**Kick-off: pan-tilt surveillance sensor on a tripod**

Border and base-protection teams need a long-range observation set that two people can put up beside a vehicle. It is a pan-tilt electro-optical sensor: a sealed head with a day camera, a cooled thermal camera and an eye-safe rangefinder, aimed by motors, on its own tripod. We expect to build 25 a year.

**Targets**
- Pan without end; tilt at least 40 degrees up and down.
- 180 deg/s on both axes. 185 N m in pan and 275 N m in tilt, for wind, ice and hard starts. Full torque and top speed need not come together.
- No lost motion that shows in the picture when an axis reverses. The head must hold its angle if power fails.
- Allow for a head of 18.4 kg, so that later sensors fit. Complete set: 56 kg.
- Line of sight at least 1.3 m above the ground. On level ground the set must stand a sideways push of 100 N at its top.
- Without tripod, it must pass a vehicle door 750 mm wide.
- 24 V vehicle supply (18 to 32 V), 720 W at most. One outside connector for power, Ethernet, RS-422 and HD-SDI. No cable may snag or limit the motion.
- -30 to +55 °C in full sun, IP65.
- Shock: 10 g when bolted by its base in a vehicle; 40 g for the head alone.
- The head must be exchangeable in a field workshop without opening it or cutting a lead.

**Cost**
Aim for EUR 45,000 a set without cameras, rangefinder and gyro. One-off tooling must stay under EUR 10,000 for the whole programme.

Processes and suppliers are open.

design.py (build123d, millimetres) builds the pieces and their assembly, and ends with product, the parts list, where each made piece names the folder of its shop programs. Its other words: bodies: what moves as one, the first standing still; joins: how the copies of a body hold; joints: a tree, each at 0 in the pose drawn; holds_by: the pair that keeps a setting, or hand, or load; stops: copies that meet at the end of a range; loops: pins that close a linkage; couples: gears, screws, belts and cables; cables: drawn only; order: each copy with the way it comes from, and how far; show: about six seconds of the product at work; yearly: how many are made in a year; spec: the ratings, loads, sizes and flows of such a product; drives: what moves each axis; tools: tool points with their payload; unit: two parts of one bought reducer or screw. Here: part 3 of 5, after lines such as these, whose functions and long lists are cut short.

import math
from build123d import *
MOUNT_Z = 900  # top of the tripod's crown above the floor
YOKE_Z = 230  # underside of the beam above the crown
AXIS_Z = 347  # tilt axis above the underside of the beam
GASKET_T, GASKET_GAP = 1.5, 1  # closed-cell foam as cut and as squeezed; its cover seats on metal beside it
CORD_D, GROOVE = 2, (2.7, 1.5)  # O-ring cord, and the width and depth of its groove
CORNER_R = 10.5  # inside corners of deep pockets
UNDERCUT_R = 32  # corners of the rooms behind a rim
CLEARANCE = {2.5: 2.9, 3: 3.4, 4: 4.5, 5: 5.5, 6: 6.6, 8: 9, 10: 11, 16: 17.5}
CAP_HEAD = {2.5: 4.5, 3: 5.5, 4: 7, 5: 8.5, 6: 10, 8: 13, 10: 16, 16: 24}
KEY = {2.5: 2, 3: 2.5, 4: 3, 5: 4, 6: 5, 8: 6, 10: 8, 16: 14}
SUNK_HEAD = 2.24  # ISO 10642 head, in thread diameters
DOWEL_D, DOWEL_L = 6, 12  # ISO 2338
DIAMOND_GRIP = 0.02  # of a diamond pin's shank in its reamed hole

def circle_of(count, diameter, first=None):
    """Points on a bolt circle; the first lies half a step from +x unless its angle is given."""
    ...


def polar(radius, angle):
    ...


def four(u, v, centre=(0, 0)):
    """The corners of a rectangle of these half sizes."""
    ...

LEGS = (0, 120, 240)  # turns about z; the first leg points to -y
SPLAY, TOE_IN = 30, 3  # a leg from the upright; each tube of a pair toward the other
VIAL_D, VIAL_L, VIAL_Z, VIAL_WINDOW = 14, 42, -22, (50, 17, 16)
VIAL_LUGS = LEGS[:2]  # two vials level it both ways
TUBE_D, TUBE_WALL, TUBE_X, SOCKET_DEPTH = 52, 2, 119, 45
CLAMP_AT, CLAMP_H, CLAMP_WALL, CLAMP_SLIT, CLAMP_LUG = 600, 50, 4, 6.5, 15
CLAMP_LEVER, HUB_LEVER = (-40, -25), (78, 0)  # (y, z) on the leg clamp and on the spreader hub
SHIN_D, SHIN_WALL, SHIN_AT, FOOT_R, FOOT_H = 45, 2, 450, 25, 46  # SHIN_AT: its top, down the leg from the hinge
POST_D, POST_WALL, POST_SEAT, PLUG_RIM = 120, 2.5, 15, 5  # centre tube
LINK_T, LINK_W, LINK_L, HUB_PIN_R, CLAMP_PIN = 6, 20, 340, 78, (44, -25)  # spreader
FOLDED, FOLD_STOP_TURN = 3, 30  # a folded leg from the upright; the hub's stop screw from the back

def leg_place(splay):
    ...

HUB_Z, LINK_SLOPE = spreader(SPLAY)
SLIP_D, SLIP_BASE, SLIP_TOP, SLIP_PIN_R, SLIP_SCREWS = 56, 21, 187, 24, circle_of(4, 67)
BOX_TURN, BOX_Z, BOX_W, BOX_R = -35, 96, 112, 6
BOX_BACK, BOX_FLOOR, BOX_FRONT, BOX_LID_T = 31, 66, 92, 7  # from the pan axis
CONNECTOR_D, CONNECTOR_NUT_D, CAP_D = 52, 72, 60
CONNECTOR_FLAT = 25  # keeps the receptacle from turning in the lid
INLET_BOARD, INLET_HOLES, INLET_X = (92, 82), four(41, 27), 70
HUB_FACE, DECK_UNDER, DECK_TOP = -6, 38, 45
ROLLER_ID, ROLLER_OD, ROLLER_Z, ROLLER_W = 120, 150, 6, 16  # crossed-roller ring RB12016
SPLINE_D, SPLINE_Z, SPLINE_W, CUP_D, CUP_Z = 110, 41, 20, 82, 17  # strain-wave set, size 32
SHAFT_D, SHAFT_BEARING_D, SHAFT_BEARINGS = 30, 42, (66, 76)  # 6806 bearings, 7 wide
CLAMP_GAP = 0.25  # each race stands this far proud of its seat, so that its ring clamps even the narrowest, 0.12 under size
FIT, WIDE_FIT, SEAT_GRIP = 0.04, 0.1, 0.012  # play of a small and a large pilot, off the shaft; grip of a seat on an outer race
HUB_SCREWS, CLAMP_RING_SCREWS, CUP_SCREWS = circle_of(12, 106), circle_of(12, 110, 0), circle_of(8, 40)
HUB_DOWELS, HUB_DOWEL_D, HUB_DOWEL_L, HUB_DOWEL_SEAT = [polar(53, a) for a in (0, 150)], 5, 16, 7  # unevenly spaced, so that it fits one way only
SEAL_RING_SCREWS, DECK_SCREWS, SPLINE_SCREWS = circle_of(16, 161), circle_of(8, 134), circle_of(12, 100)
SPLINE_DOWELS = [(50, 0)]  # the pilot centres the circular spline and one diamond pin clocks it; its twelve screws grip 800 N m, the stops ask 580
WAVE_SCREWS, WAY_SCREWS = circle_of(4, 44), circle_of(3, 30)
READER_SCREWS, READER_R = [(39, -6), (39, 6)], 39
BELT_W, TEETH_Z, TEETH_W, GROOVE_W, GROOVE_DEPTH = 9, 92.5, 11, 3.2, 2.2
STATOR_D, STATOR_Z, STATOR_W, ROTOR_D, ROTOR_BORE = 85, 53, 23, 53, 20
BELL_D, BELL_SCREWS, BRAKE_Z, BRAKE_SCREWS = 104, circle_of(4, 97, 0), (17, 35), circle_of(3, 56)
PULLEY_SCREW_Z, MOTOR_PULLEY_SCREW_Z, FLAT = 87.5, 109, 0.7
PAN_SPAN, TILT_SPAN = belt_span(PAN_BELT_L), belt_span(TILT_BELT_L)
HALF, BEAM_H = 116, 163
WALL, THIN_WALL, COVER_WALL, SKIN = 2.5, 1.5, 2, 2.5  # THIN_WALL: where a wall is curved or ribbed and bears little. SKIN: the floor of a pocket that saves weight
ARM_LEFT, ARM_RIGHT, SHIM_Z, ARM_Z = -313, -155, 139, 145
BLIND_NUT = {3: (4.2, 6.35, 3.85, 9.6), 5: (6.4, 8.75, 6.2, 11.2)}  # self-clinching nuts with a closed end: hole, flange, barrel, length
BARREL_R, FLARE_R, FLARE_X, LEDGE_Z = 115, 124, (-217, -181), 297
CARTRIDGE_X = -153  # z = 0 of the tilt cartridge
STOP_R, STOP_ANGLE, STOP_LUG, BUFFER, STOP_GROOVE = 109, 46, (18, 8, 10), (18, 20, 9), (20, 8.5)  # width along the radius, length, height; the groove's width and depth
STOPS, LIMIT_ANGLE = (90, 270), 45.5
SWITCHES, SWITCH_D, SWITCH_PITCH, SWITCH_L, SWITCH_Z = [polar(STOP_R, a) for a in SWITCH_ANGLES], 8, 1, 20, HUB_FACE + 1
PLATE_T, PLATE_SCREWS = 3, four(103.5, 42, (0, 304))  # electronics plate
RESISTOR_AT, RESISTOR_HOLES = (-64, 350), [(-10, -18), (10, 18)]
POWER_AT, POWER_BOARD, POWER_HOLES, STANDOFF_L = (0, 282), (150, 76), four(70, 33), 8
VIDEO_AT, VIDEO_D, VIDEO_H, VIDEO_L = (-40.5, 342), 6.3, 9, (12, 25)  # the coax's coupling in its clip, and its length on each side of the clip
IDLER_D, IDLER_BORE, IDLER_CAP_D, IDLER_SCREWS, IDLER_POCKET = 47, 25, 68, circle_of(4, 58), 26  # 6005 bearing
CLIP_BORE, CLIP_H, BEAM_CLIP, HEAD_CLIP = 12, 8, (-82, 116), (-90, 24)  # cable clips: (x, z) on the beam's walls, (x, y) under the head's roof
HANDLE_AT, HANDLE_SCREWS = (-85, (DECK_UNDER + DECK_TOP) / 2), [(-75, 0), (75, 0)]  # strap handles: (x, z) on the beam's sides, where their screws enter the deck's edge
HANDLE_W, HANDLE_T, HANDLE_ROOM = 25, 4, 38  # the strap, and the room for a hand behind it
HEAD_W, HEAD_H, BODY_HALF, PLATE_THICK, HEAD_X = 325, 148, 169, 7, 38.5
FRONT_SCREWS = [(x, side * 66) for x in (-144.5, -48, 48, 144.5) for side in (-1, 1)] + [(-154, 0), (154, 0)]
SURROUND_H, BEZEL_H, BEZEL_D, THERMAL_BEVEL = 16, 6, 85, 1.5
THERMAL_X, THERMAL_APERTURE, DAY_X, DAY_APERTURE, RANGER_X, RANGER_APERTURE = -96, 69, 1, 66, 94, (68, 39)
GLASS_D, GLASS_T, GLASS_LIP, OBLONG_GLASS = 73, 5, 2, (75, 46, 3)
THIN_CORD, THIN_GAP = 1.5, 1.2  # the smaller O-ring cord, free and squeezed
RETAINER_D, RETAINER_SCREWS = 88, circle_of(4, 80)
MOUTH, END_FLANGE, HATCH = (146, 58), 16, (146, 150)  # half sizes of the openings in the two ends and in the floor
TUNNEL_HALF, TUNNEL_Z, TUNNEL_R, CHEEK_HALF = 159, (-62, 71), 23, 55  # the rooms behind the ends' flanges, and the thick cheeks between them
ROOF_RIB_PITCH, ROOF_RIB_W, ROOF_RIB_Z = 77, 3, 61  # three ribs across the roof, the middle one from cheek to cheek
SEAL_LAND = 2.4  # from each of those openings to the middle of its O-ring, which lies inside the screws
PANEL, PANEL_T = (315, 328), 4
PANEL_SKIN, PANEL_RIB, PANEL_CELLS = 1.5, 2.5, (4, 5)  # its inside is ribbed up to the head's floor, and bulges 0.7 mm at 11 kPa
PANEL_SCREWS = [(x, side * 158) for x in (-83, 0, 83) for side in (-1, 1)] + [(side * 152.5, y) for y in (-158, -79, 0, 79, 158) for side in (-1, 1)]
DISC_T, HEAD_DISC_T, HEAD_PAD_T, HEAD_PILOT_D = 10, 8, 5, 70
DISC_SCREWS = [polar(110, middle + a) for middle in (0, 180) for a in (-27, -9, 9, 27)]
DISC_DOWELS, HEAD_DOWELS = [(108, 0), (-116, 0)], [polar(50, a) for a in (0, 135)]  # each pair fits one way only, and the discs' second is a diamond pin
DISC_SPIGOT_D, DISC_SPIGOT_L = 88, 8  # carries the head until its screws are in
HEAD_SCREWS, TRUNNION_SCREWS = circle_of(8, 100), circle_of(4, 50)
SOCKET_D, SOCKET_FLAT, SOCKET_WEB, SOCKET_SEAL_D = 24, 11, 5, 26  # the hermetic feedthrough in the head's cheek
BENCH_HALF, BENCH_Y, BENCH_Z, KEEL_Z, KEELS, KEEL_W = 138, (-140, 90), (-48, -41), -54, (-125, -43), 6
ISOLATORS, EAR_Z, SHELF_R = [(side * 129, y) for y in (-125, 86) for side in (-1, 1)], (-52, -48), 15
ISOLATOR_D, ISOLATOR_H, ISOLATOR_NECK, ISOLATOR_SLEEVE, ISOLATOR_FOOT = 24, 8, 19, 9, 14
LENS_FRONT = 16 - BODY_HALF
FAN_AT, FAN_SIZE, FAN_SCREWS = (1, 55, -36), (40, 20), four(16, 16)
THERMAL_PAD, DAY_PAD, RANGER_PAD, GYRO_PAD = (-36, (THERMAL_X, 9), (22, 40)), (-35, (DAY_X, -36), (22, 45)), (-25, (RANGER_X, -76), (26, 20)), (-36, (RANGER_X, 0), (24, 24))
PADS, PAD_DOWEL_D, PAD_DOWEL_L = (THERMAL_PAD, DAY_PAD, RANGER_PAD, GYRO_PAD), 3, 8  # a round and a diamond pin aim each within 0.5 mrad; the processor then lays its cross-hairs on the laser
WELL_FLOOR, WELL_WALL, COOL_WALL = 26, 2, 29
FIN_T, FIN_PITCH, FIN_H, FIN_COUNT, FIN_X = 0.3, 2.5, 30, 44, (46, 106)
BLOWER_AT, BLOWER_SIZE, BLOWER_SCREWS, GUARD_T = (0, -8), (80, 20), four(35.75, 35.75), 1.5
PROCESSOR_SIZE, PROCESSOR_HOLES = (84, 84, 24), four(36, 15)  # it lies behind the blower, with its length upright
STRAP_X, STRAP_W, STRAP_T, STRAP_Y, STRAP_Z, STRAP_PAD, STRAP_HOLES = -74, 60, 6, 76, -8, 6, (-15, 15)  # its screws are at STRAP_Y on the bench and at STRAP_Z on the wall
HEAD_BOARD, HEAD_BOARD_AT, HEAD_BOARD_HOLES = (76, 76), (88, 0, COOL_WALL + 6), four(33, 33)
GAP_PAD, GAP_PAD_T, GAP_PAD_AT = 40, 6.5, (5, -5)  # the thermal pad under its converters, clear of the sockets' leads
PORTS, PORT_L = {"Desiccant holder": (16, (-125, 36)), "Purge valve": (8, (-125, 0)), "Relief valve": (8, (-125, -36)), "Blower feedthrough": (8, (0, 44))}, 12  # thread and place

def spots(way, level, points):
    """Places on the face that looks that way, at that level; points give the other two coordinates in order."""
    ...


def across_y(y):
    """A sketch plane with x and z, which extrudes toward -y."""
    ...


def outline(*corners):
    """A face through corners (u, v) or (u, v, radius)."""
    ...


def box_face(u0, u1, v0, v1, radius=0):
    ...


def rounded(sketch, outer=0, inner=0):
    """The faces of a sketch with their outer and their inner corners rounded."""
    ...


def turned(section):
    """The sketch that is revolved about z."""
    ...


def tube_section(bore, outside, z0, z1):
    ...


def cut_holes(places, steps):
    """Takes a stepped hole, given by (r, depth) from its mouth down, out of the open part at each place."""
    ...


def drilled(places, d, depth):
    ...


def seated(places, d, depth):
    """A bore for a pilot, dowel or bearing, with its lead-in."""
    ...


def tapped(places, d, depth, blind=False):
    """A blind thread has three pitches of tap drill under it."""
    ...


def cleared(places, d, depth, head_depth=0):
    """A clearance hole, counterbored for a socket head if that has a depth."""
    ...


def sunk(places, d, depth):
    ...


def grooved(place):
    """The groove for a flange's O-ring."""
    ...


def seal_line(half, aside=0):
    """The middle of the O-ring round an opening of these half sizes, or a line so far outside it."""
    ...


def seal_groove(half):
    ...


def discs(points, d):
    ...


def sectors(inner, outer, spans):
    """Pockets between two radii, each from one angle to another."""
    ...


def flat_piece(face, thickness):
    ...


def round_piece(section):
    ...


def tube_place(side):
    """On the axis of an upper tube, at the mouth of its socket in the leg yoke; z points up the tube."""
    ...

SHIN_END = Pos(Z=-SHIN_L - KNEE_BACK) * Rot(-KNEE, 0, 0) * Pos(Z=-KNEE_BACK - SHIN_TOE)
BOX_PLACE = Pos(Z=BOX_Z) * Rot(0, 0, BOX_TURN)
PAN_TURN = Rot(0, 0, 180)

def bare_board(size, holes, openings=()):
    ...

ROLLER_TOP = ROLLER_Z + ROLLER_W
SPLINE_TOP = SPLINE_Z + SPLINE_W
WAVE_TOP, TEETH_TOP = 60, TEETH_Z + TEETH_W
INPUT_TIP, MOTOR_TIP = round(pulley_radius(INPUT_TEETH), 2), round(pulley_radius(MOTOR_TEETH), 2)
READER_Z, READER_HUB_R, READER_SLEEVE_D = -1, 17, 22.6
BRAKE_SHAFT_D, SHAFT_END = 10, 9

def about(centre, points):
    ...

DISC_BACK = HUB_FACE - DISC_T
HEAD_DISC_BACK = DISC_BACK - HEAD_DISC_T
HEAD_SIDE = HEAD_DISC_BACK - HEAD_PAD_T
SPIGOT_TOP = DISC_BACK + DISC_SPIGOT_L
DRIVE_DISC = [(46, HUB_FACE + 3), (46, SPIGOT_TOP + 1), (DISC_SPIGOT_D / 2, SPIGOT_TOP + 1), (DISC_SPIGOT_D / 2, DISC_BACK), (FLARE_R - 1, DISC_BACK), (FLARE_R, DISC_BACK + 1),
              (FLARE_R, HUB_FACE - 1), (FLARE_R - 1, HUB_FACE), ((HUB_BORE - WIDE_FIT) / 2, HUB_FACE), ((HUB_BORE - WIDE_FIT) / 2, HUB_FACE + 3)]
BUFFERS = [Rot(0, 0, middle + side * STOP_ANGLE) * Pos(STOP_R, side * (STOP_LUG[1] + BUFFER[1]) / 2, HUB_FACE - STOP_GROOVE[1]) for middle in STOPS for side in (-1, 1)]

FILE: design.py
def disc_pockets(inner, outer):
    """Six pockets between spokes."""
    return sectors(inner, outer, [(a + 2, a + 58) for a in range(0, 360, 60)])


def make_drive_disc():
    """On the tilt hub, in the cartridge's coordinates; the stop lugs run in its two curved grooves, at whose ends the buffers lie."""
    width, depth = STOP_GROOVE
    arcs = [Pos(Z=HUB_FACE - depth) * SlotArc(CenterArc((0, 0), STOP_R, middle - STOP_ANGLE, 2 * STOP_ANGLE), width) for middle in STOPS]
    seats = [place * box_face(-width / 2, width / 2, -BUFFER[1] / 2, BUFFER[1] / 2, 3.2) for place in BUFFERS]
    necks = [Rot(0, 0, middle + side * STOP_ANGLE) * Pos(STOP_R, 0, HUB_FACE - depth) * box_face(-width / 2, width / 2, 0, side * BUFFER[1] / 2) for middle in STOPS for side in (-1, 1)]
    with BuildPart() as disc:
        revolve(turned(DRIVE_DISC), Axis.Z)
        extrude(Sketch() + arcs + seats + necks, depth, dir=(0, 0, 1), mode=Mode.SUBTRACT)
        extrude(Pos(Z=DISC_BACK) * disc_pockets(63, 96.5), DISC_T - 2, dir=(0, 0, 1), mode=Mode.SUBTRACT)
        seated(spots("+z", HUB_FACE, HUB_DOWELS), HUB_DOWEL_D + 0.02, DISC_T)
        cleared(spots("-z", DISC_BACK, HUB_SCREWS), 5, DISC_T, head_depth=5.5)
        tapped(spots("-z", DISC_BACK, DISC_SCREWS), 8, DISC_T)
        seated(spots("-z", DISC_BACK, DISC_DOWELS), DOWEL_D, DOWEL_L / 2)
    return disc.part


DISC_SPIGOT_R = (DISC_SPIGOT_D - WIDE_FIT) / 2
HEAD_DISC = [(41, SPIGOT_TOP), (DISC_SPIGOT_R - 1, SPIGOT_TOP), (DISC_SPIGOT_R, SPIGOT_TOP - 1), (DISC_SPIGOT_R, DISC_BACK), (FLARE_R - 1, DISC_BACK), (FLARE_R, DISC_BACK - 1),
             (FLARE_R, HEAD_DISC_BACK), (65, HEAD_DISC_BACK), (65, HEAD_SIDE), ((HEAD_PILOT_D - WIDE_FIT) / 2, HEAD_SIDE), ((HEAD_PILOT_D - WIDE_FIT) / 2, HEAD_SIDE - 2),
             (32, HEAD_SIDE - 2), (32, HEAD_SIDE + 2), (41, HEAD_SIDE + 2)]


def make_head_disc():
    """Stays on the head, which comes off, still sealed, by eight screws once the support arm is off and its leads are unplugged in the yoke."""
    with BuildPart() as disc:
        revolve(turned(HEAD_DISC), Axis.Z)
        extrude(Pos(Z=DISC_BACK) * (disc_pockets(63, 102) + sectors(105, 121, [(40, 140), (220, 320)])), HEAD_DISC_T - 2, dir=(0, 0, -1), mode=Mode.SUBTRACT)
        grooved(Pos(Z=DISC_BACK))
        grooved(Pos(Z=HEAD_SIDE) * Rot(180, 0, 0))
        cleared(spots("+z", DISC_BACK, HEAD_SCREWS), 6, DISC_BACK - HEAD_SIDE, head_depth=7)
        cleared(spots("+z", DISC_BACK, DISC_SCREWS), 8, HEAD_DISC_T)
        seated(spots("+z", DISC_BACK, DISC_DOWELS), DOWEL_D + 0.02, HEAD_DISC_T)
        seated(spots("-z", HEAD_SIDE, HEAD_DOWELS), DOWEL_D + 0.02, DOWEL_L / 2 + 1)
    return disc.part


def head_outline():
    return box_face(-HEAD_W / 2, HEAD_W / 2, -HEAD_H / 2, HEAD_H / 2, 1.5)


def mouth(inset=0):
    """The opening in each end as (x, z)."""
    return box_face(inset - MOUTH[0], MOUTH[0] - inset, inset - MOUTH[1], MOUTH[1] - inset, CORNER_R - inset)


def tunnel_rooms():
    """The rooms behind each end's flange as (section in x and z, from y, to y): outside the roof's rib, inside it, and under it."""
    full, low = (box_face(-TUNNEL_HALF, TUNNEL_HALF, TUNNEL_Z[0], top, TUNNEL_R) for top in (TUNNEL_Z[1], ROOF_RIB_Z))
    inside, outside = ROOF_RIB_PITCH - ROOF_RIB_W / 2, ROOF_RIB_PITCH + ROOF_RIB_W / 2
    return (full, outside, BODY_HALF - END_FLANGE), (full, CHEEK_HALF, inside), (low, inside, outside)


def hatch(inset=0):
    """The opening in the head's floor, which leaves a shelf for each isolator."""
    r = SHELF_R + inset
    shelves = [box_face(x - math.copysign(r, x), 2 * x, y - r if y > 0 else 2 * y, y + r, r) for x, y in ISOLATORS]
    return rounded(box_face(inset - HATCH[0], HATCH[0] - inset, inset - HATCH[1], HATCH[1] - inset) - shelves, CORNER_R - inset)


def panel_outline(play=0):
    return box_face(play - PANEL[0] / 2, PANEL[0] / 2 - play, play - PANEL[1] / 2, PANEL[1] / 2 - play, 3.2)


PANEL_SEAT, PILOT_DEPTH = PANEL_T - HEAD_H / 2, HEAD_W / 2 - HATCH[0] - SOCKET_WEB


def socket_hole():
    """(y, z): for an M24 jam-nut feedthrough."""
    return discs([(0, 0)], SOCKET_D + 0.3)[0] - box_face(-20, 20, SOCKET_FLAT + 0.15, 20)


def head_middle():
    """The rooms between the cheeks as (plan, from z, to z): above the hatch, under the roof's middle rib."""
    wide, long, ledge, rib = HATCH[0], CHEEK_HALF + CORNER_R, 43, ROOF_RIB_W / 2
    bays = [box_face(-wide, wide, side * rib, side * (ROOF_RIB_PITCH - rib), UNDERCUT_R) for side in (-1, 1)]
    return ((box_face(-wide, wide, -long, long, CORNER_R), TUNNEL_Z[0], ledge), (box_face(-wide, wide, -long, long, UNDERCUT_R), ledge, ROOF_RIB_Z),
            *((bay, ledge, TUNNEL_Z[1]) for bay in bays))


def make_head_body():
    """From one billet: open at front, rear and bottom, with an O-ring round each opening, a ribbed roof and thick cheeks at the tilt axis."""
    with BuildPart() as body:
        extrude(Plane.XZ * head_outline(), BODY_HALF, both=True)
        for side in (-1, 1):
            extrude(across_y(side * CHEEK_HALF) * mouth(), BODY_HALF, dir=(0, side, 0), mode=Mode.SUBTRACT)
            for section, near, far in tunnel_rooms():
                extrude(across_y(side * near) * section, far - near, dir=(0, side, 0), mode=Mode.SUBTRACT)
            extrude(across_y(side * BODY_HALF) * seal_groove(MOUTH), GROOVE[1], dir=(0, -side, 0), mode=Mode.SUBTRACT)
        extrude(Pos(Z=-HEAD_H / 2) * panel_outline(), PANEL_T, mode=Mode.SUBTRACT)
        extrude(Pos(Z=PANEL_SEAT) * seal_groove(HATCH), GROOVE[1], dir=(0, 0, 1), mode=Mode.SUBTRACT)
        extrude(Pos(Z=PANEL_SEAT) * hatch(), -MOUTH[1] - PANEL_SEAT + CORNER_R, dir=(0, 0, 1), mode=Mode.SUBTRACT)
        for plan, low, high in head_middle():
            extrude(Pos(Z=low) * plan, high - low, mode=Mode.SUBTRACT)
        for way, y in (("-y", -BODY_HALF), ("+y", BODY_HALF)):
            tapped(spots(way, y, FRONT_SCREWS), 6, 10.5, blind=True)
        tapped(spots("-z", PANEL_SEAT, PANEL_SCREWS), 4, 8.1, blind=True)
        sunk(spots("-z", PANEL_SEAT, ISOLATORS), 6, TUNNEL_Z[0] - PANEL_SEAT)
        seated(spots("-x", -HEAD_W / 2, [(0, 0)]), HEAD_PILOT_D, PILOT_DEPTH)
        extrude(Plane.YZ.offset(-HATCH[0]) * socket_hole(), SOCKET_WEB, dir=(-1, 0, 0), mode=Mode.SUBTRACT)
        seated(spots("-x", -HEAD_W / 2, [(-y, -z) for z, y in HEAD_DOWELS]), DOWEL_D, DOWEL_L / 2)
        tapped(spots("-x", -HEAD_W / 2, HEAD_SCREWS), 6, 11.5, blind=True)
        seated(spots("+x", HEAD_W / 2, [(0, 0)]), 24, 5)
        tapped(spots("+x", HEAD_W / 2, TRUNNION_SCREWS), 5, 11, blind=True)
    return body.part


SURROUND_TOP = PLATE_THICK + SURROUND_H


def make_front_plate():
    """Lies on z = 0 with its raised window surround up; the glass goes in from behind."""
    upper = [(THERMAL_X - 43, 43, 43), (-51, 43, 6), (-39, 54.5, 6), (39, 54.5, 30), (78, 46, 30), (140, 46, 8)]
    surround = outline(*upper, *((x, -y, r) for x, y, r in upper[::-1]))
    oblong = [Pos(RANGER_X, 0) * box_face(-w / 2, w / 2, -h / 2, h / 2, h / 2) for w, h in (RANGER_APERTURE, (OBLONG_GLASS[0] + 0.4, OBLONG_GLASS[1] + 0.4))]
    with BuildPart() as plate:
        extrude(head_outline(), PLATE_THICK)
        extrude(surround, SURROUND_TOP)
        extrude(discs([(DAY_X, 0)], BEZEL_D), SURROUND_TOP + BEZEL_H)
        for x, aperture, seat in ((THERMAL_X, THERMAL_APERTURE, 0), (DAY_X, DAY_APERTURE, BEZEL_H)):
            seated(spots("+z", SURROUND_TOP + seat, [(x, 0)]), aperture, SURROUND_TOP)
            seated(spots("-z", seat, [(x, 0)]), GLASS_D + 0.2, SURROUND_TOP - GLASS_LIP)
            tapped(spots("-z", seat, about((x, 0), RETAINER_SCREWS)), 3, 7, blind=True)
        cut_holes(spots("+z", SURROUND_TOP, [(THERMAL_X, 0)]), [(THERMAL_APERTURE / 2 + THERMAL_BEVEL, 0), (THERMAL_APERTURE / 2, THERMAL_BEVEL)])
        drilled(spots("-z", 0, [(DAY_X, 0)]), RETAINER_D + 1, BEZEL_H)
        extrude(oblong[0], SURROUND_TOP, mode=Mode.SUBTRACT)
        extrude(oblong[1], SURROUND_TOP - 2, mode=Mode.SUBTRACT)
        extrude(box_face(49, 137, -43, 43, 8.5), SURROUND_TOP - 2 - OBLONG_GLASS[2], mode=Mode.SUBTRACT)
        extrude([box_face(x0, x1, side * 47, side * 57, 4.5) for x0, x1 in ((-136, -52), (52, 136)) for side in (-1, 1)], PLATE_THICK - SKIN, dir=(0, 0, 1), mode=Mode.SUBTRACT)
        cleared(spots("+z", PLATE_THICK, FRONT_SCREWS), 6, PLATE_THICK)
    return plate.part


GLASS_Z = SURROUND_TOP - GLASS_LIP - THIN_GAP - GLASS_T
WINDOW_RETAINER = [(33.5, -2.5), (RETAINER_D / 2, -2.5), (RETAINER_D / 2, 0), (GLASS_D / 2, 0), (GLASS_D / 2, GLASS_Z), (33.5, GLASS_Z)]


def make_window_retainer():
    """Presses the glass onto the O-ring behind the plate's lip, until its flange seats."""
    with BuildPart() as retainer:
        revolve(turned(WINDOW_RETAINER), Axis.Z)
        cleared(spots("-z", -2.5, RETAINER_SCREWS), 3, 2.5)
    return retainer.part


BLOWER_SEAT, GUARD_Z = WELL_FLOOR - FIN_H + BLOWER_SIZE[1], WELL_FLOOR - FIN_H - GUARD_T
PROCESSOR_SCREWS = about(BLOWER_AT, [(v, u) for u, v in PROCESSOR_HOLES])
WALL_SCREWS, STRAP_SCREWS = ([(STRAP_X + aside, place) for aside in STRAP_HOLES] for place in (STRAP_Z, STRAP_Y))


def make_rear_panel():
    """A flange round a well that reaches into the head. Every thread in its floor is blind, but for those of the sealed ports."""
    blower, board = about(BLOWER_AT, BLOWER_SCREWS), about(HEAD_BOARD_AT, HEAD_BOARD_HOLES)
    inside = [(Sketch() + [discs([place], d + 9)[0] for d, place in PORTS.values()], WELL_FLOOR + PORT_L), (Sketch() + discs(board, 7), HEAD_BOARD_AT[2]),
              (Pos(STRAP_X, STRAP_Z) * box_face(-STRAP_W / 2, STRAP_W / 2, -12, 12, 3), COOL_WALL + STRAP_PAD)]
    with BuildPart() as panel:
        extrude(head_outline(), -PLATE_THICK)
        extrude(mouth(0.5), COOL_WALL)
        extrude(Pos(Z=WELL_FLOOR) * mouth(0.5 + WELL_WALL), -WELL_FLOOR - PLATE_THICK, mode=Mode.SUBTRACT)
        for bosses, top in ((discs(blower, 9), BLOWER_SEAT), (discs(PROCESSOR_SCREWS, 7), WELL_FLOOR - 5)):
            extrude([Pos(Z=top) * boss for boss in bosses], WELL_FLOOR - top)
        for bosses, top in inside:
            extrude(Pos(Z=COOL_WALL) * bosses, top - COOL_WALL)
        cleared(spots("-z", -PLATE_THICK, FRONT_SCREWS), 6, PLATE_THICK)
        tapped(spots("-z", BLOWER_SEAT, blower), 4, 9.6, blind=True)
        tapped(spots("+z", COOL_WALL, PROCESSOR_SCREWS), 3, 5, blind=True)
        tapped(spots("+z", HEAD_BOARD_AT[2], board), 3, 5.5, blind=True)
        tapped(spots("+z", COOL_WALL + STRAP_PAD, WALL_SCREWS), 4, 5.1, blind=True)
        for d, place in PORTS.values():
            tapped(spots("-z", WELL_FLOOR, [place]), d, PORT_L)
    return panel.part


def make_cooling_fins():
    """Folded from strip, and bonded to the well's floor with a thermal epoxy."""
    crests = [box_face(k * FIN_PITCH, (k + 1) * FIN_PITCH + FIN_T, *((0, FIN_T) if k % 2 else (FIN_H - FIN_T, FIN_H))) for k in range(FIN_COUNT - 1)]
    walls = [box_face(k * FIN_PITCH, k * FIN_PITCH + FIN_T, 0, FIN_H) for k in range(FIN_COUNT)]
    with BuildPart() as fins:
        extrude(Plane.XZ * Pos(-FIN_T / 2, 0) * (Sketch() + walls + crests), FIN_X[1] - FIN_X[0], dir=(0, 1, 0))
    return fins.part


def make_blower_guard():
    """Lies on blower and fins, so that the air goes in by its slots and out at both ends of the well."""
    slots = [Pos(*BLOWER_AT) * SlotArc(CenterArc((0, 0), r, start + 230 / r, 90 - 460 / r), 5) for r in (16, 22.5, 29, 35.5) for start in (0, 90, 180, 270)]
    half = MOUTH[1] - WELL_WALL - 1
    return flat_piece(box_face(-FIN_X[1], FIN_X[1], -half, half, 2) - slots - discs(about(BLOWER_AT, BLOWER_SCREWS), CLEARANCE[4]), GUARD_T)


NOTCH_DEPTH = 1


def panel_cells():
    """Between the ribs of its inside: a field in the middle, and a row along each side that spares the shelves."""
    def spans(reach, count):
        pitch = (2 * reach + PANEL_RIB) / count
        return [(k * pitch - reach, (k + 1) * pitch - PANEL_RIB - reach) for k in range(count)]

    edge, (_, front), (shelf, rear) = 0.5 + PANEL_RIB, ISOLATORS[0], ISOLATORS[-1]
    columns, rows, inner = spans(shelf - SHELF_R - edge, PANEL_CELLS[0]), spans(HATCH[1] - edge, PANEL_CELLS[1]), shelf - SHELF_R - 0.5
    sides = [(front + SHELF_R + edge, rows[1][1]), rows[2], (rows[3][0], rear - SHELF_R - edge), (rear + SHELF_R + edge, rows[4][1])]
    return [box_face(*x, *y, 8.5) for x in columns for y in rows] + [box_face(side * inner, side * (HATCH[0] - edge), *y, 8.5) for side in (-1, 1) for y in sides]


def make_bottom_panel():
    """Its screw heads lie in shallow notches along the edge."""
    notches = []
    for x, y in PANEL_SCREWS:
        u0, u1, v0, v1 = x - 5, x + 5, y - 5, y + 5
        if abs(x) > HATCH[0]:
            u0, u1 = (u0, u1 + 10) if x > 0 else (u0 - 10, u1)
        if abs(y) > HATCH[1]:
            v0, v1 = (v0, v1 + 10) if y > 0 else (v0 - 10, v1)
        notches.append(box_face(u0, u1, v0, v1, 4.5))
    with BuildPart() as panel:
        extrude(panel_outline(0.5), PANEL_T)
        extrude(hatch(0.5), TUNNEL_Z[0] + HEAD_H / 2, dir=(0, 0, 1))
        extrude([Pos(Z=PANEL_SKIN) * cell for cell in panel_cells()], HEAD_H, mode=Mode.SUBTRACT)
        extrude(notches, NOTCH_DEPTH, mode=Mode.SUBTRACT)
        cleared(spots("-z", 0, PANEL_SCREWS), 4, PANEL_T)
    return panel.part


def pad_screws(pad):
    return four(*pad[2], pad[1])


def pad_dowels(pad):
    return about(pad[1], [(0, side * pad[2][1]) for side in (-1, 1)])


def bench_outline():
    plate = box_face(-BENCH_HALF, BENCH_HALF, *BENCH_Y, 8)
    return rounded(plate + discs(ISOLATORS, ISOLATOR_D + 2), inner=6.5)


def make_sensor_bench():
    """A pad for each unit above, and an ear for each isolator; cells, two keels and a rear rib make it light and stiff. It is solid over the heat strap."""
    columns = {(-119, -49): ((-104, -27), (-15, 17), (29, 60), (76, 104)), (-37, 33): ((-111, -81), (-67, -27), (-15, 17), (29, 63), (77, 111)), (43, 82): ((-38, -23), (25, 104))}
    cells = [box_face(*x, *y, 6.5) for y, row in columns.items() for x in row]
    plan, clear = bench_outline(), ISOLATORS[-1][0] - ISOLATOR_D / 2 - 6
    with BuildPart() as bench:
        extrude(Pos(Z=BENCH_Z[0]) * plan, BENCH_Z[1] - BENCH_Z[0], dir=(0, 0, 1))
        extrude(Pos(Z=EAR_Z[0]) * (plan & (Sketch() + discs(ISOLATORS, 2 * ISOLATOR_D))), EAR_Z[1] - EAR_Z[0], dir=(0, 0, 1))
        extrude([Pos(Z=KEEL_Z) * box_face(-clear, clear, y - KEEL_W / 2, y + KEEL_W / 2) for y in KEELS], BENCH_Z[0] - KEEL_Z)
        extrude(Pos(Z=BENCH_Z[1]) * box_face(-clear, clear, BENCH_Y[1] - KEEL_W, BENCH_Y[1]), 9)
        for top, (x, y), (u, v) in PADS:
            extrude([Pos(Z=BENCH_Z[1]) * box_face(x - u - 6, x + u + 6, y + side * v - 6, y + side * v + 6, 5) for side in (-1, 1)], top - BENCH_Z[1])
        extrude([Pos(Z=EAR_Z[1]) * room for room in discs(ISOLATORS, ISOLATOR_D + 12)], BENCH_Z[1] - EAR_Z[1], mode=Mode.SUBTRACT)
        extrude([Pos(Z=BENCH_Z[0]) * cell for cell in cells], BENCH_Z[1] - BENCH_Z[0] - 1.5, mode=Mode.SUBTRACT)
        extrude(Pos(*FAN_AT) * box_face(-20, 20, -20, 20, 3), BENCH_Z[1] - FAN_AT[2])
        drilled([Pos(*FAN_AT)], 36, FAN_AT[2] - BENCH_Z[0])
        tapped(spots("+z", FAN_AT[2], about(FAN_AT, FAN_SCREWS)), 3, FAN_AT[2] - BENCH_Z[0])
        for pad in PADS:
            cleared(spots("+z", pad[0], pad_screws(pad)), 4, pad[0] - BENCH_Z[0])
            seated(spots("+z", pad[0], pad_dowels(pad)), PAD_DOWEL_D, PAD_DOWEL_L / 2)
        tapped(spots("+z", BENCH_Z[1], STRAP_SCREWS), 4, BENCH_Z[1] - BENCH_Z[0])
        drilled(spots("+z", EAR_Z[1], ISOLATORS), ISOLATOR_NECK, EAR_Z[1] - EAR_Z[0])
    return bench.part


def make_head_board():
    """Converters and fuses for the sensors."""
    return bare_board(HEAD_BOARD, HEAD_BOARD_HOLES)


IDLER_Z = 15  # from the head's side to the bearing
TRUNNION_END = IDLER_Z + 12 - CLAMP_GAP
TRUNNION = [(0, -4), (12 - FIT / 2, -4), (12 - FIT / 2, 0), (32, 0), (32, 5), (15, 5), (15, IDLER_Z), (IDLER_BORE / 2 - 0.005, IDLER_Z), (IDLER_BORE / 2 - 0.005, TRUNNION_END), (0, TRUNNION_END)]


def make_trunnion():
    """The bearing slides on and is clamped, so that the support arm can be drawn off with it."""
    with BuildPart() as trunnion:
        revolve(turned(TRUNNION), Axis.Z)
        sunk(spots("+z", 5, TRUNNION_SCREWS), 5, 5)
        tapped(spots("+z", TRUNNION_END, [(0, 0)]), 6, 12, blind=True)
    return trunnion.part


def make_idler_washer():
    """Holds the inner race on the trunnion."""
    return flat_piece(discs([(0, 0)], 31)[0] - discs([(0, 0)], CLEARANCE[6]), 3)


# ================================================================ bought parts
def hexagon(across_flats):
    return outline(*circle_of(6, across_flats / math.cos(math.radians(30))))


def shank(d, length):
    return [(0, -length), (0.4 * d, -length), (d / 2, 0.1 * d - length)]


def make_cap_screw(d, length):
    """ISO 4762."""
    head = CAP_HEAD[d] / 2
    with BuildPart() as screw:
        revolve(Plane.XZ * outline(*shank(d, length), (d / 2, 0), (head, 0), (head, 0.9 * d), (head - 0.1 * d, d), (0, d)), Axis.Z)
        extrude(Pos(Z=d) * hexagon(KEY[d]), -0.55 * d, mode=Mode.SUBTRACT)
    return screw.part


def make_sunk_screw(d, length):
    """ISO 10642."""
    head = SUNK_HEAD * d / 2
    with BuildPart() as screw:
        revolve(Plane.XZ * outline(*shank(d, length), (d / 2, d / 2 - head), (head, 0), (0, 0)), Axis.Z)
        extrude(hexagon(0.64 * d), -0.44 * d, mode=Mode.SUBTRACT)
    return screw.part


def make_button_screw(d, length):
    """ISO 7380."""
    with BuildPart() as screw:
        revolve(Plane.XZ * outline(*shank(d, length), (d / 2, 0), (0.95 * d, 0), (0.95 * d, 0.1 * d), (0.7 * d, 0.44 * d, 0.8 * d), (0.39 * d, 0.55 * d), (0, 0.55 * d)), Axis.Z)
        extrude(Pos(Z=0.55 * d) * hexagon(0.64 * d), -0.35 * d, mode=Mode.SUBTRACT)
    return screw.part


def make_set_screw(d, length):
    """ISO 4026."""
    with BuildPart() as screw:
        revolve(Plane.XZ * outline(*shank(d, length), (d / 2, 0), (0, 0)), Axis.Z)
        extrude(hexagon(d / 2), -d / 2, mode=Mode.SUBTRACT)
    return screw.part


def make_lock_nut(d):
    """ISO 10511."""
    flats, body, height = {4: (7, 3.2, 5), 6: (10, 5.2, 7)}[d]
    with BuildPart() as nut:
        extrude(hexagon(flats), body)
        extrude(discs([(0, 0)], 0.94 * flats), height)
        drilled([Pos(Z=height)], d, height)
    return nut.part


def make_diamond_pin(d, length, shank_l):
    """A round shank from z = 0. Its head bears only on two lands, which face +y and -y, and so gives way along x."""
    r, land, tip = d / 2, d / 6, d / 10
    shank_r = r + DIAMOND_GRIP / 2
    diamond = outline((land, r), (-land, r), (-0.6 * r, 0), (-land, -r), (land, -r), (0.6 * r, 0))
    with BuildPart() as pin:
        revolve(Plane.XZ * outline((0, 0), (shank_r - tip, 0), (shank_r, tip), (shank_r, shank_l), (r, shank_l), (r, length - 2 * tip), (r - tip, length), (0, length)), Axis.Z)
        extrude(Pos(Z=shank_l) * (box_face(-d, d, -d, d) - diamond), length, dir=(0, 0, 1), mode=Mode.SUBTRACT)
    return pin.part


NUT_SHANK = 1.4


def make_blind_nut(d):
    """Its flange lies on the sheet at z = 0. Its serrations swell the sheet into an undercut of its shank."""
    hole, flange, barrel, length = BLIND_NUT[d]
    shank_r, top = (hole + 0.1) / 2, length - NUT_SHANK
    with BuildPart() as nut:
        revolve(Plane.XZ * outline((0, -NUT_SHANK), (shank_r, -NUT_SHANK), (shank_r, 0), (flange / 2, 0), (flange / 2, 2.2), (barrel / 2, 2.2), (barrel / 2, top), (0, top)), Axis.Z)
        tapped(spots("-z", -NUT_SHANK, [(0, 0)]), d, length - 2.5)
    return nut.part


def ring(bore, outside, z0, z1):
    return round_piece(tube_section(bore, outside, z0, z1))


def make_o_ring(bore, cord):
    with BuildPart() as seal:
        Torus((bore + cord) / 2, cord / 2)
    return seal.part


def make_cord_ring(half):
    """An O-ring as it lies in the groove round an opening of these half sizes."""
    with BuildPart() as seal:
        sweep(Plane.XZ * discs([(half[0] + SEAL_LAND, 0)], CORD_D)[0], seal_line(half).outer_wire())
    return seal.part


def make_lip_seal(bore, outside, width):
    """Its lip stands 0.2 inside the shaft, and its rubber rim 0.15 outside the seat."""
    a, b = bore / 2, outside / 2 + 0.15
    return round_piece([(a + 1, 0), (b, 0), (b, width), (b - 1.5, width), (b - 1.5, 1.5), (a + 2.5, 1.5), (a + 2.5, width - 1), (a + 1, width - 1), (a - 0.2, width - 2.5), (a + 1, 2)])


def make_roller_race(inner):
    """One race of the crossed-roller ring, with its V track."""
    middle, pitch = ROLLER_Z + ROLLER_W / 2, (ROLLER_ID + ROLLER_OD) / 4 - 0.5
    seat, face, track = (ROLLER_ID / 2, pitch - 0.5, pitch - 4.5) if inner else (ROLLER_OD / 2, pitch + 0.5, pitch + 4.5)
    return round_piece([(seat, ROLLER_Z), (face, ROLLER_Z), (face, middle - 4), (track, middle), (face, middle + 4), (face, ROLLER_TOP), (seat, ROLLER_TOP)])


def make_circular_spline():
    with BuildPart() as spline:
        revolve(turned(tube_section(CUP_D + 1.4, SPLINE_D, SPLINE_Z, SPLINE_TOP)), Axis.Z)
        cleared(spots("+z", SPLINE_TOP, SPLINE_SCREWS), 5, SPLINE_W)
        seated(spots("-z", SPLINE_Z, SPLINE_DOWELS), HUB_DOWEL_D + 0.02, SPLINE_W)
    return spline.part


def make_flexspline():
    """Drawn as one with the tapped clamp plate in its cup."""
    wall, lip = CUP_D / 2 - 0.6, WAVE_TOP - 1
    section = [(13, CUP_Z), (26, CUP_Z), (26, CUP_Z + 2), (CUP_D / 2, CUP_Z + 2), (CUP_D / 2, SPLINE_Z + 2), (CUP_D / 2 + 0.5, SPLINE_Z + 3), (CUP_D / 2 + 0.5, lip), (wall, lip),
               (wall, CUP_Z + 2.8), (26, CUP_Z + 2.8), (26, CUP_Z + 9), (13, CUP_Z + 9)]
    with BuildPart() as cup:
        revolve(turned(section), Axis.Z)
        tapped(spots("-z", CUP_Z, CUP_SCREWS), 8, 9)
    return cup.part

def make_wave_generator():
    with BuildPart() as cam:
        revolve(turned(tube_section(SHAFT_D, CUP_D - 1.4, WAVE_TOP - 12, WAVE_TOP)), Axis.Z)
        tapped(spots("+z", WAVE_TOP, WAVE_SCREWS), 4, 12)
    return cam.part


def make_stator():
    """The stack with its end turns."""
    low, high, bore = STATOR_Z, STATOR_Z + STATOR_W, ROTOR_D / 2 + 0.5
    return round_piece([(bore, low), (bore + 1.5, low), (bore + 1.5, low - 4.5), (39.5, low - 4.5), (39.5, low), (STATOR_D / 2, low), (STATOR_D / 2, high), (39.5, high),
                        (39.5, high + 4), (bore + 1.5, high + 4), (bore + 1.5, high), (bore, high)])


def flatted(d):
    """The section of the motor shaft at its long flat, with play."""
    return discs([(0, 0)], d + 0.04)[0] - box_face(d / 2 - FLAT + 0.03, d, -d, d)


ENCODER_SCREWS, ENCODER_SET_Z = circle_of(2, 30), SHAFT_END + 3


def make_brake_body():
    """Magnet, springs and counter plate round the room of the friction disc."""
    low, high = BRAKE_Z
    with BuildPart() as brake:
        revolve(turned([(9, low), (32, low), (32, high), (9, high), (9, high - 2), (24, high - 2), (24, high - 5.4), (9, high - 5.4)]), Axis.Z)
        cleared(spots("-z", low, BRAKE_SCREWS), 3, high - low)
        tapped(spots("-z", low, ENCODER_SCREWS), 2.5, 6)
    return brake.part


def make_brake_disc():
    with BuildPart() as disc:
        extrude(Pos(Z=BRAKE_Z[1] - 5.2) * discs([(0, 0)], 46)[0], 3)
        extrude(Pos(Z=BRAKE_Z[1] - 12) * discs([(0, 0)], 16)[0], 10)
        extrude(flatted(BRAKE_SHAFT_D), BRAKE_Z[1], dir=(0, 0, 1), mode=Mode.SUBTRACT)
    return disc.part


def make_encoder_body():
    with BuildPart() as body:
        revolve(turned([(0, SHAFT_END - 2), (12, SHAFT_END - 2), (12, BRAKE_Z[0] - 3), (19, BRAKE_Z[0] - 3), (19, BRAKE_Z[0]), (7, BRAKE_Z[0]), (7, BRAKE_Z[0] - 1), (10, BRAKE_Z[0] - 1),
                        (10, SHAFT_END - 0.5), (0, SHAFT_END - 0.5)]), Axis.Z)
        extrude(Pos(Z=SHAFT_END - 2) * box_face(11, 21, -5, 5), 6)
        cleared(spots("-z", BRAKE_Z[0] - 3, ENCODER_SCREWS), 2.5, 3)
        drilled(spots("-x", -13, [(0, ENCODER_SET_Z)]), 3.6, 4)  # for the key of the disc's set screw
    return body.part


def make_encoder_disc():
    """Its set screw draws the flat of its bore against the shaft's."""
    with BuildPart() as disc:
        extrude(Pos(Z=SHAFT_END) * (discs([(0, 0)], 19)[0] - flatted(BRAKE_SHAFT_D)), 6.5, dir=(0, 0, 1))
        tapped(spots("-x", -9.5, [(0, ENCODER_SET_Z)]), 3, 6)
    return disc.part


def make_read_head():
    with BuildPart() as head:
        extrude(Pos(Z=READER_Z) * box_face(READER_R - 9, READER_R + 4, -9, 9, 1), 5.5)
        tapped(spots("-z", READER_Z, READER_SCREWS), 2.5, 5)
    return head.part


def make_belt(span):
    """Its teeth are left out, and its back lies on the pulleys' tips."""
    def loop(grow):
        big, small = INPUT_TIP + grow, MOTOR_TIP + grow
        angle = math.degrees(math.acos((big - small) / span))
        (a, b), (c, d) = polar(big, angle), polar(small, angle)
        return Face(Wire([Edge.make_three_point_arc((a, b), (-big, 0), (a, -b)), Edge.make_line((a, -b), (span + c, -d)),
                          Edge.make_three_point_arc((span + c, -d), (span + small, 0), (span + c, d)), Edge.make_line((span + c, d), (a, b))]))
    return flat_piece(Pos(Z=TEETH_Z + (TEETH_W - BELT_W) / 2) * (loop(1.6) - loop(0.02)), BELT_W)


def make_slip_ring_body():
    base = SLIP_BASE
    with BuildPart() as body:
        revolve(turned([(0, base), (38, base), (38, base + 4), (SLIP_D / 2, base + 4), (SLIP_D / 2, SLIP_TOP), (12, SLIP_TOP), (12, base + 14), (16, base + 14), (16, base + 8), (0, base + 8)]), Axis.Z)
        extrude(Plane.YZ.offset(20) * box_face(-13, 13, BOX_Z - 14, BOX_Z + 14, 3), 14)
        cleared(spots("+z", base + 4, SLIP_SCREWS), 4, 4)
    return body.part


def make_slip_ring_rotor():
    low, high, tip = SLIP_BASE + 8.1, SLIP_BASE + 13.9, YOKE_Z + READER_Z
    pin = round_piece([(0, SLIP_TOP + 1), (2, SLIP_TOP + 1), (2, tip - 1), (1, tip), (0, tip)])
    with BuildPart() as rotor:
        revolve(turned([(0, low), (15.9, low), (15.9, high), (11.95, high), (11.95, SLIP_TOP + 0.1), (SLIP_D / 2, SLIP_TOP + 0.1), (SLIP_D / 2, SLIP_TOP + 12), (0, SLIP_TOP + 12)]), Axis.Z)
        add(Pos(SLIP_PIN_R, 0) * pin)
    return rotor.part


CONNECTOR_L, CONNECTOR_SEAL_D, CAP_Z, CAP_L = 24, 55, 12.5, 20


def make_connector():
    """z = 0 is the inside of the lid, on which its O-ring bears."""
    r, top, (width, depth) = CONNECTOR_D / 2, BOX_LID_T + CONNECTOR_L, GROOVE
    inner, outer = (CONNECTOR_SEAL_D + CORD_D - width) / 2, (CONNECTOR_SEAL_D + CORD_D + width) / 2
    with BuildPart() as receptacle:
        revolve(turned([(0, -6), (17, -6), (17, -3.5), (32, -3.5), (32, 0), (outer, 0), (outer, -depth), (inner, -depth), (inner, 0), (r, 0), (r, top), (r - 5, top), (r - 5, 18), (0, 18)]), Axis.Z)
        extrude(box_face(-20, 20, CONNECTOR_FLAT, 40), top, mode=Mode.SUBTRACT)
    return receptacle.part


def make_jam_nut():
    """A hexagon with turned corners, between a washer face and a neck."""
    r = CONNECTOR_NUT_D / 2
    with BuildPart() as nut:
        revolve(turned([(CONNECTOR_D / 2, 0), (r, 0), (r, 7), (r - 4, 9), (31, 9), (31, 12), (CONNECTOR_D / 2, 12)]), Axis.Z)
        extrude(Pos(Z=2.5) * (discs([(0, 0)], 2 * CONNECTOR_NUT_D)[0] - Rot(0, 0, 30) * hexagon(CONNECTOR_NUT_D - 7)), 10, dir=(0, 0, 1), mode=Mode.SUBTRACT)
    return nut.part


SOCKET_L, SOCKET_BACK, SOCKET_FLANGE_D, SOCKET_NUT_T = 16, 8, 34, 4


def make_head_feedthrough():
    """z = 0 is the inside of the cheek, on which its O-ring bears. Its leads are potted in: inside they leave the rim, outside the end."""
    r, rim, (width, depth) = SOCKET_D / 2, SOCKET_FLANGE_D / 2, GROOVE
    inner, outer = (SOCKET_SEAL_D + CORD_D - width) / 2, (SOCKET_SEAL_D + CORD_D + width) / 2
    with BuildPart() as body:
        revolve(turned([(0, -SOCKET_BACK), (rim, -SOCKET_BACK), (rim, 0), (outer, 0), (outer, -depth), (inner, -depth), (inner, 0), (r, 0), (r, SOCKET_L), (0, SOCKET_L)]), Axis.Z)
        extrude(box_face(-20, 20, SOCKET_FLAT, 20), SOCKET_L, mode=Mode.SUBTRACT)
    return body.part


def make_feedthrough_nut():
    return flat_piece(hexagon(30) - discs([(0, 0)], SOCKET_D), SOCKET_NUT_T)


def make_heat_strap():
    """Loose graphite foils between two lugs, in the head's y and z. It bends from under the bench up to the rear panel, and lets the bench move on its isolators."""
    start, wall, under, top = STRAP_Y - 20, BODY_HALF - COOL_WALL - STRAP_PAD, BENCH_Z[0], STRAP_Z + 12
    foils = outline((start, under), (wall - STRAP_T, under, 18), (wall - STRAP_T, top), (wall, top), (wall, under - STRAP_T, 18 + STRAP_T), (start, under - STRAP_T))
    with BuildPart() as strap:
        extrude(Plane.YZ.offset(STRAP_X) * foils, STRAP_W / 2, both=True)
        cleared(spots("+z", under, STRAP_SCREWS) + spots("+y", wall, WALL_SCREWS), 4, STRAP_T)
    return strap.part


def make_stop_buffer():
    return flat_piece(box_face(-BUFFER[0] / 2, BUFFER[0] / 2, -BUFFER[1] / 2, BUFFER[1] / 2, 3), BUFFER[2])


LEVER_L = 2 * CLAMP_LUG


def make_clamp_lever():
    """Its hub bears on z = 0, and its handle reaches along x."""
    with BuildPart() as lever:
        revolve(Plane.XZ * outline(*shank(8, LEVER_L), (4, 0), (7, 0), (7, 6), (9, 6), (9, 26, 2), (0, 26)), Axis.Z)
        extrude(Plane.XZ * outline((0, 13), (65, 30, 3), (63, 38, 3), (0, 24)), 5, both=True)
    return lever.part


def make_vial():
    """Its two ends are drawn in, where it is sealed."""
    r = VIAL_D / 2
    return round_piece([(0, -3), (r - 3, -3), (r - 1, 0), (r, 0), (r, VIAL_L), (r - 1, VIAL_L), (r - 3, VIAL_L + 3), (0, VIAL_L + 3)])


def make_connector_cap():
    """With the rivet for its tether."""
    r = CAP_D / 2
    return round_piece([(CONNECTOR_D / 2, 0), (r, 0), (r, CAP_L - 1.5), (r - 1.5, CAP_L), (6, CAP_L), (6, CAP_L + 3), (3.5, CAP_L + 6), (0, CAP_L + 6),
                        (0, CONNECTOR_L - CAP_Z), (CONNECTOR_D / 2, CONNECTOR_L - CAP_Z)])


def make_rubber_foot():
    """z = 0 is the middle of its ball."""
    with BuildPart() as foot:
        Sphere(FOOT_R)
        extrude(Pos(Z=FOOT_R - 5) * box_face(-30, 30, -30, 30), 10, mode=Mode.SUBTRACT)
        extrude(discs([(0, 0)], 10), FOOT_R + 13)
    return foot.part


def make_cable_clip(bore=CLIP_BORE, height=CLIP_H):
    """Its foot lies on z = 0; the cables run along y, and snap in from above."""
    r = bore / 2 + 1
    with BuildPart() as clip:
        extrude(box_face(-9, 9, -7, 7, 1), 1.5)
        extrude(Plane.XZ * outline((-r, 0), (r, 0), (r, height + r, r), (-r, height + r, r)), 3, both=True)
        drilled(spots("+y", 3, [(0, height)]), bore, 6)
        extrude(Pos(Z=height) * box_face(-2.6, 2.6, -3, 3), r, mode=Mode.SUBTRACT)
    return clip.part


VIDEO_THREAD_D, VIDEO_THREAD = 5.5, (4, 9)


def make_video_jack():
    """DIN 1.0/2.3 with a screw coupling; z = 0 is the middle of its clip."""
    r, (shoulder, tip) = VIDEO_D / 2, VIDEO_THREAD
    return round_piece([(0, -VIDEO_L[0]), (2, -VIDEO_L[0]), (2, -shoulder), (r, -shoulder), (r, shoulder), (VIDEO_THREAD_D / 2, shoulder), (VIDEO_THREAD_D / 2, tip), (0, tip)])


def make_video_plug():
    """Plug and coupling nut as one."""
    mouth, tip = VIDEO_THREAD[0] + 0.5, VIDEO_THREAD[1]
    return round_piece([(0, tip), (VIDEO_THREAD_D / 2, tip), (VIDEO_THREAD_D / 2, mouth), (3.75, mouth), (3.75, 14), (3, 14), (3, 18), (2, 18), (2, VIDEO_L[1]), (0, VIDEO_L[1])])


def make_limit_switch():
    """In the cartridge's coordinates, with its face toward the drive disc."""
    return ring(0, SWITCH_D, SWITCH_Z, SWITCH_Z + SWITCH_L)


def make_switch_nut():
    return flat_piece(hexagon(13) - discs([(0, 0)], SWITCH_D), 4)


def make_fan(size, holes, screw):
    """Frame, hub and blades as one."""
    half, height = size[0] / 2, size[1]
    blades = [Rot(0, 0, k * 360 / 7) * box_face(0, half - 0.5, -0.6, 0.6) for k in range(7)]
    with BuildPart() as fan:
        extrude(box_face(-half, half, -half, half, 3) - discs([(0, 0)], 2 * half - 2), height, dir=(0, 0, 1))
        extrude(Pos(Z=2) * (discs([(0, 0)], half)[0] + blades), height - 4, dir=(0, 0, 1))
        cleared(spots("+z", height, holes), screw, height)
    return fan.part


def make_thermal_pad():
    """As cut; the head board squeezes it against the rear panel."""
    return flat_piece(Pos(*GAP_PAD_AT) * box_face(-GAP_PAD / 2, GAP_PAD / 2, -GAP_PAD / 2, GAP_PAD / 2), GAP_PAD_T)


ISOLATOR_JOINT, ISOLATOR_TOP = EAR_Z[0] - ISOLATOR_H + 1, EAR_Z[1] + ISOLATOR_H


def make_isolator():
    """The upper half of a mount: a rubber ring and neck, bonded to a tapped steel sleeve with a snubbing washer; drawn as one."""
    rim, neck, sleeve = ISOLATOR_D / 2, ISOLATOR_NECK / 2, ISOLATOR_SLEEVE / 2
    with BuildPart() as half:
        revolve(turned([(0, ISOLATOR_JOINT), (sleeve, ISOLATOR_JOINT), (sleeve, EAR_Z[0]), (neck, EAR_Z[0]), (neck, EAR_Z[1]), (rim, EAR_Z[1]), (rim - 1, ISOLATOR_TOP), (0, ISOLATOR_TOP)]), Axis.Z)
        tapped(spots("-z", ISOLATOR_JOINT, [(0, 0)]), 6, ISOLATOR_TOP - ISOLATOR_JOINT)
    return half.part


def make_isolator_ring():
    """Its lower half: a rubber ring, bonded to a steel foot on which the sleeve seats; drawn as one."""
    rim, sleeve, bore = ISOLATOR_D / 2, ISOLATOR_SLEEVE / 2, CLEARANCE[6] / 2
    return round_piece([(bore, TUNNEL_Z[0]), (ISOLATOR_FOOT / 2, TUNNEL_Z[0]), (rim - 1, ISOLATOR_JOINT - 1), (rim, EAR_Z[0]), (sleeve, EAR_Z[0]), (sleeve, ISOLATOR_JOINT), (bore, ISOLATOR_JOINT)])


def make_flanged_unit(size, holes, base=3):
    """A drive, controller, converter or processor: a finned case on a base, with its sockets on top."""
    length, width, height = size
    case = holes[0][0] - 5
    with BuildPart() as unit:
        extrude(box_face(-length / 2, length / 2, -width / 2, width / 2, 2), base)
        extrude(box_face(-case, case, -width / 2, width / 2, 2), height - 4)
        extrude([box_face(2 - case, case - 2, side * (width / 2 - 3), side * (width / 2 - 15), 1) for side in (-1, 1)], height, dir=(0, 0, 1))
        extrude([box_face(2 - case, case - 2, v - 0.75, v + 0.75) for v in (-5, 0, 5)], height)
        cleared(spots("+z", base, holes), 3, base)
    return unit.part


def make_braking_resistor():
    with BuildPart() as resistor:
        extrude(box_face(-14, 14, -23, 23, 2), 3)
        extrude(Plane.XZ * outline((-7, 0), (7, 0), (7, 15, 4), (-7, 15, 4)), 23, both=True)
        cleared(spots("+z", 3, RESISTOR_HOLES), 3, 3)
    return resistor.part


def lens(d, front, back):
    """Arguments for a barrel along y."""
    return across_y(back) * discs([(0, 0)], d)[0], back - front


def foot_holes(pad):
    return [(x - pad[1][0], y) for x, y in pad_screws(pad)]


def foot_cut(pad):
    """Cuts the threads and the dowel holes under a sensor that is drawn about its optical axis."""
    tapped(spots("-z", pad[0], foot_holes(pad)), 4, 10)
    drilled(spots("-z", pad[0], [(0, y) for _, y in pad_dowels(pad)]), PAD_DOWEL_D + 0.01, PAD_DOWEL_L / 2 + 1)


def make_thermal_camera():
    """Zoom lens, detector case and Stirling cooler, on its optical axis."""
    with BuildPart() as camera:
        extrude(across_y(69) * box_face(-32, 32, THERMAL_PAD[0], 36, 4), 120)
        extrude(*lens(76, LENS_FRONT, -96))
        extrude(*lens(64, -96, -51))
        extrude(Pos(Z=-10) * lens(36, 69, 114)[0], 45)
        extrude(across_y(75) * box_face(-14, 14, 18, 30, 2), 6)
        extrude(*lens(66, LENS_FRONT, LENS_FRONT + 2), mode=Mode.SUBTRACT)
        foot_cut(THERMAL_PAD)
    return camera.part


def make_day_camera():
    with BuildPart() as camera:
        extrude(across_y(23) * box_face(-32, 32, DAY_PAD[0], 35, 4), 124)
        extrude(*lens(68, LENS_FRONT, -101))
        extrude(across_y(29) * box_face(-14, 14, 18, 30, 2), 6)
        extrude(*lens(60, LENS_FRONT, LENS_FRONT + 2), mode=Mode.SUBTRACT)
        foot_cut(DAY_PAD)
    return camera.part


def make_rangefinder():
    with BuildPart() as finder:
        extrude(across_y(-47) * box_face(-39, 39, RANGER_PAD[0], 25, 4), 96)
        extrude([across_y(-141) * discs([(x, 0)], d)[0] for x, d in ((-14, 38), (21, 24))], -141 - LENS_FRONT)
        extrude(across_y(-41) * box_face(-10, 10, 8, 20, 2), 6)
        foot_cut(RANGER_PAD)
    return finder.part


def make_gyro():
    with BuildPart() as gyro:
        extrude(box_face(-30, 30, -30, 30, 5), 8)
        extrude(discs([(0, 0)], 54), 38)
        extrude(box_face(-8, 8, -4, 4, 1), 42)
        tapped(spots("-z", 0, four(*GYRO_PAD[2])), 4, 8)
        drilled(spots("-z", 0, [(0, y - GYRO_PAD[1][1]) for _, y in pad_dowels(GYRO_PAD)]), PAD_DOWEL_D + 0.01, PAD_DOWEL_L / 2 + 1)
    return gyro.part


def make_plug(thread, head, height, reach):
    """A valve, desiccant holder or feedthrough: a hexagon with a seat for its O-ring, on a threaded body."""
    with BuildPart() as plug:
        extrude(hexagon(head), 5)
        extrude(discs([(0, 0)], head - 3), height)
        extrude(discs([(0, 0)], thread + 4.6), THIN_GAP, mode=Mode.SUBTRACT)
        extrude(Pos(Z=THIN_GAP) * discs([(0, 0)], thread)[0], -PORT_L - THIN_GAP)
        extrude(discs([(0, 0)], thread - 3), -reach)
    return plug.part


def make_grommet(bore, outside, length):
    """Its flange lies on z = 0; it is 0.4 larger than its hole."""
    a, b = bore / 2, outside / 2 + 0.2
    return round_piece([(a, -length), (b, -length), (b, 0), (b + 2, 0), (b + 2, 1.2), (a, 1.2)])


def make_strap_handle():
    """Its two ends lie on z = 0; its loop is drawn as it stands off the wall."""
    reach, foot, lean = HANDLE_SCREWS[1][0], 10, HANDLE_T * math.tan(math.radians(22.5))
    under = [(reach + foot, 0, 0), (reach - foot, 0, 12), (reach - foot - HANDLE_ROOM, HANDLE_ROOM, 8)]
    over = [(x + lean, z + HANDLE_T, 20 - r) if r else (x, z + HANDLE_T, 0) for x, z, r in under]
    loop = outline(*under, *((-x, z, r) for x, z, r in under[::-1]), *((-x, z, r) for x, z, r in over), *over[::-1])
    with BuildPart() as handle:
        extrude(Plane.XZ * loop, HANDLE_W / 2, both=True)
        cleared(spots("+z", HANDLE_T, HANDLE_SCREWS), 4, HANDLE_T)
    return handle.part


def make_tube_plug(d, wall):
    """Its flange lies on z = 0; its ribs are drawn as the tube's bore presses them."""
    r = d / 2 - wall
    return round_piece([(0, 0), (r - 1.5, 0), (r - 1.5, -12), (r + 0.02, -12), (r + 0.02, 0), (d / 2 - 0.2, 0), (d / 2 - 0.2, 2.5), (0, 2.5)])


# ================================================================ where things stand
STAND = Pos(Z=MOUNT_Z)
LEG_PLACES = [Rot(0, 0, leg) * leg_place(SPLAY) for leg in LEGS]
CLAMPS = [leg * Pos(Z=-CLAMP_AT) for leg in LEG_PLACES]
TUBES = [leg * tube_place(side) * Pos(Z=SOCKET_DEPTH) for leg in LEG_PLACES for side in (-1, 1)]
SHINS = [leg * Pos(Z=-SHIN_AT) for leg in LEG_PLACES]
FEET = [shin * SHIN_END for shin in SHINS]
HUBS = [Rot(0, 0, leg) * Pos(Z=HUB_Z) for leg in LEGS]
LINKS = [hub * Pos(LINK_T / 2, -HUB_PIN_R) * Rot(LINK_SLOPE, 0, 0) * Location(Plane((0, 0, 0), x_dir=(0, -1, 0), z_dir=(-1, 0, 0))) for hub in HUBS]
LEVERS = [frame * Location(Plane((CLAMP_LUG, *place), x_dir=(0, 0, -1), z_dir=(1, 0, 0))) for frame, place in (*((clamp, CLAMP_LEVER) for clamp in CLAMPS), (HUBS[0], HUB_LEVER))]
POST = STAND * Pos(Z=-POST_SEAT) * Rot(0, 0, FOLD_STOP_TURN)
VIALS = [STAND * Rot(0, 0, lug) for lug in VIAL_LUGS]
BOX = STAND * BOX_PLACE
BOX_LID = BOX * Location(Plane.YZ.offset(BOX_FRONT + GASKET_GAP))
INLET = BOX * Location(Plane.YZ.offset(INLET_X))
SLIP = STAND * Rot(0, 0, BOX_TURN)
YOKE = STAND * Pos(Z=YOKE_Z)
PAN = YOKE * PAN_TURN
TILT = YOKE * Location(Plane((CARTRIDGE_X, 0, AXIS_Z), x_dir=(0, 0, -1), z_dir=(-1, 0, 0)))
JOINTS, MOTORS = (PAN, TILT), (PAN * Pos(PAN_SPAN, 0), TILT * Pos(TILT_SPAN, 0))
PLATE = YOKE * Location(Plane((ARM_LEFT, 0, 0), x_dir=(0, -1, 0), z_dir=(-1, 0, 0)))
HANDLES = [YOKE * Location(Plane((HANDLE_AT[0], side * HALF, HANDLE_AT[1]), x_dir=(1, 0, 0), z_dir=(0, side, 0))) for side in (-1, 1)]
POWER = PLATE * Pos(*POWER_AT, STANDOFF_L)
VIDEO = PLATE * Pos(*VIDEO_AT, PLATE_T + VIDEO_H) * Rot(-90, 0, 0)
HEAD = YOKE * Pos(HEAD_X, 0, AXIS_Z)
FRONT = HEAD * Location(across_y(-BODY_HALF))
REAR = HEAD * Location(across_y(BODY_HALF))
WINDOWS = [FRONT * Pos(THERMAL_X, 0, 0), FRONT * Pos(DAY_X, 0, BEZEL_H)]
IDLER = HEAD * Location(Plane.YZ.offset(HEAD_W / 2))
SOCKET = HEAD * Location(Plane((-HATCH[0], 0, 0), x_dir=(0, -1, 0), z_dir=(-1, 0, 0)))
FINS = [REAR * Location(Plane((x, (1 - FIN_COUNT) * FIN_PITCH / 2, WELL_FLOOR), x_dir=(0, 1, 0), z_dir=(0, 0, -1))) for x in (-FIN_X[1], FIN_X[0])]
BLOWER, PROCESSOR = REAR * Pos(*BLOWER_AT, WELL_FLOOR - FIN_H), REAR * Pos(*BLOWER_AT, COOL_WALL) * Rot(0, 0, 90)
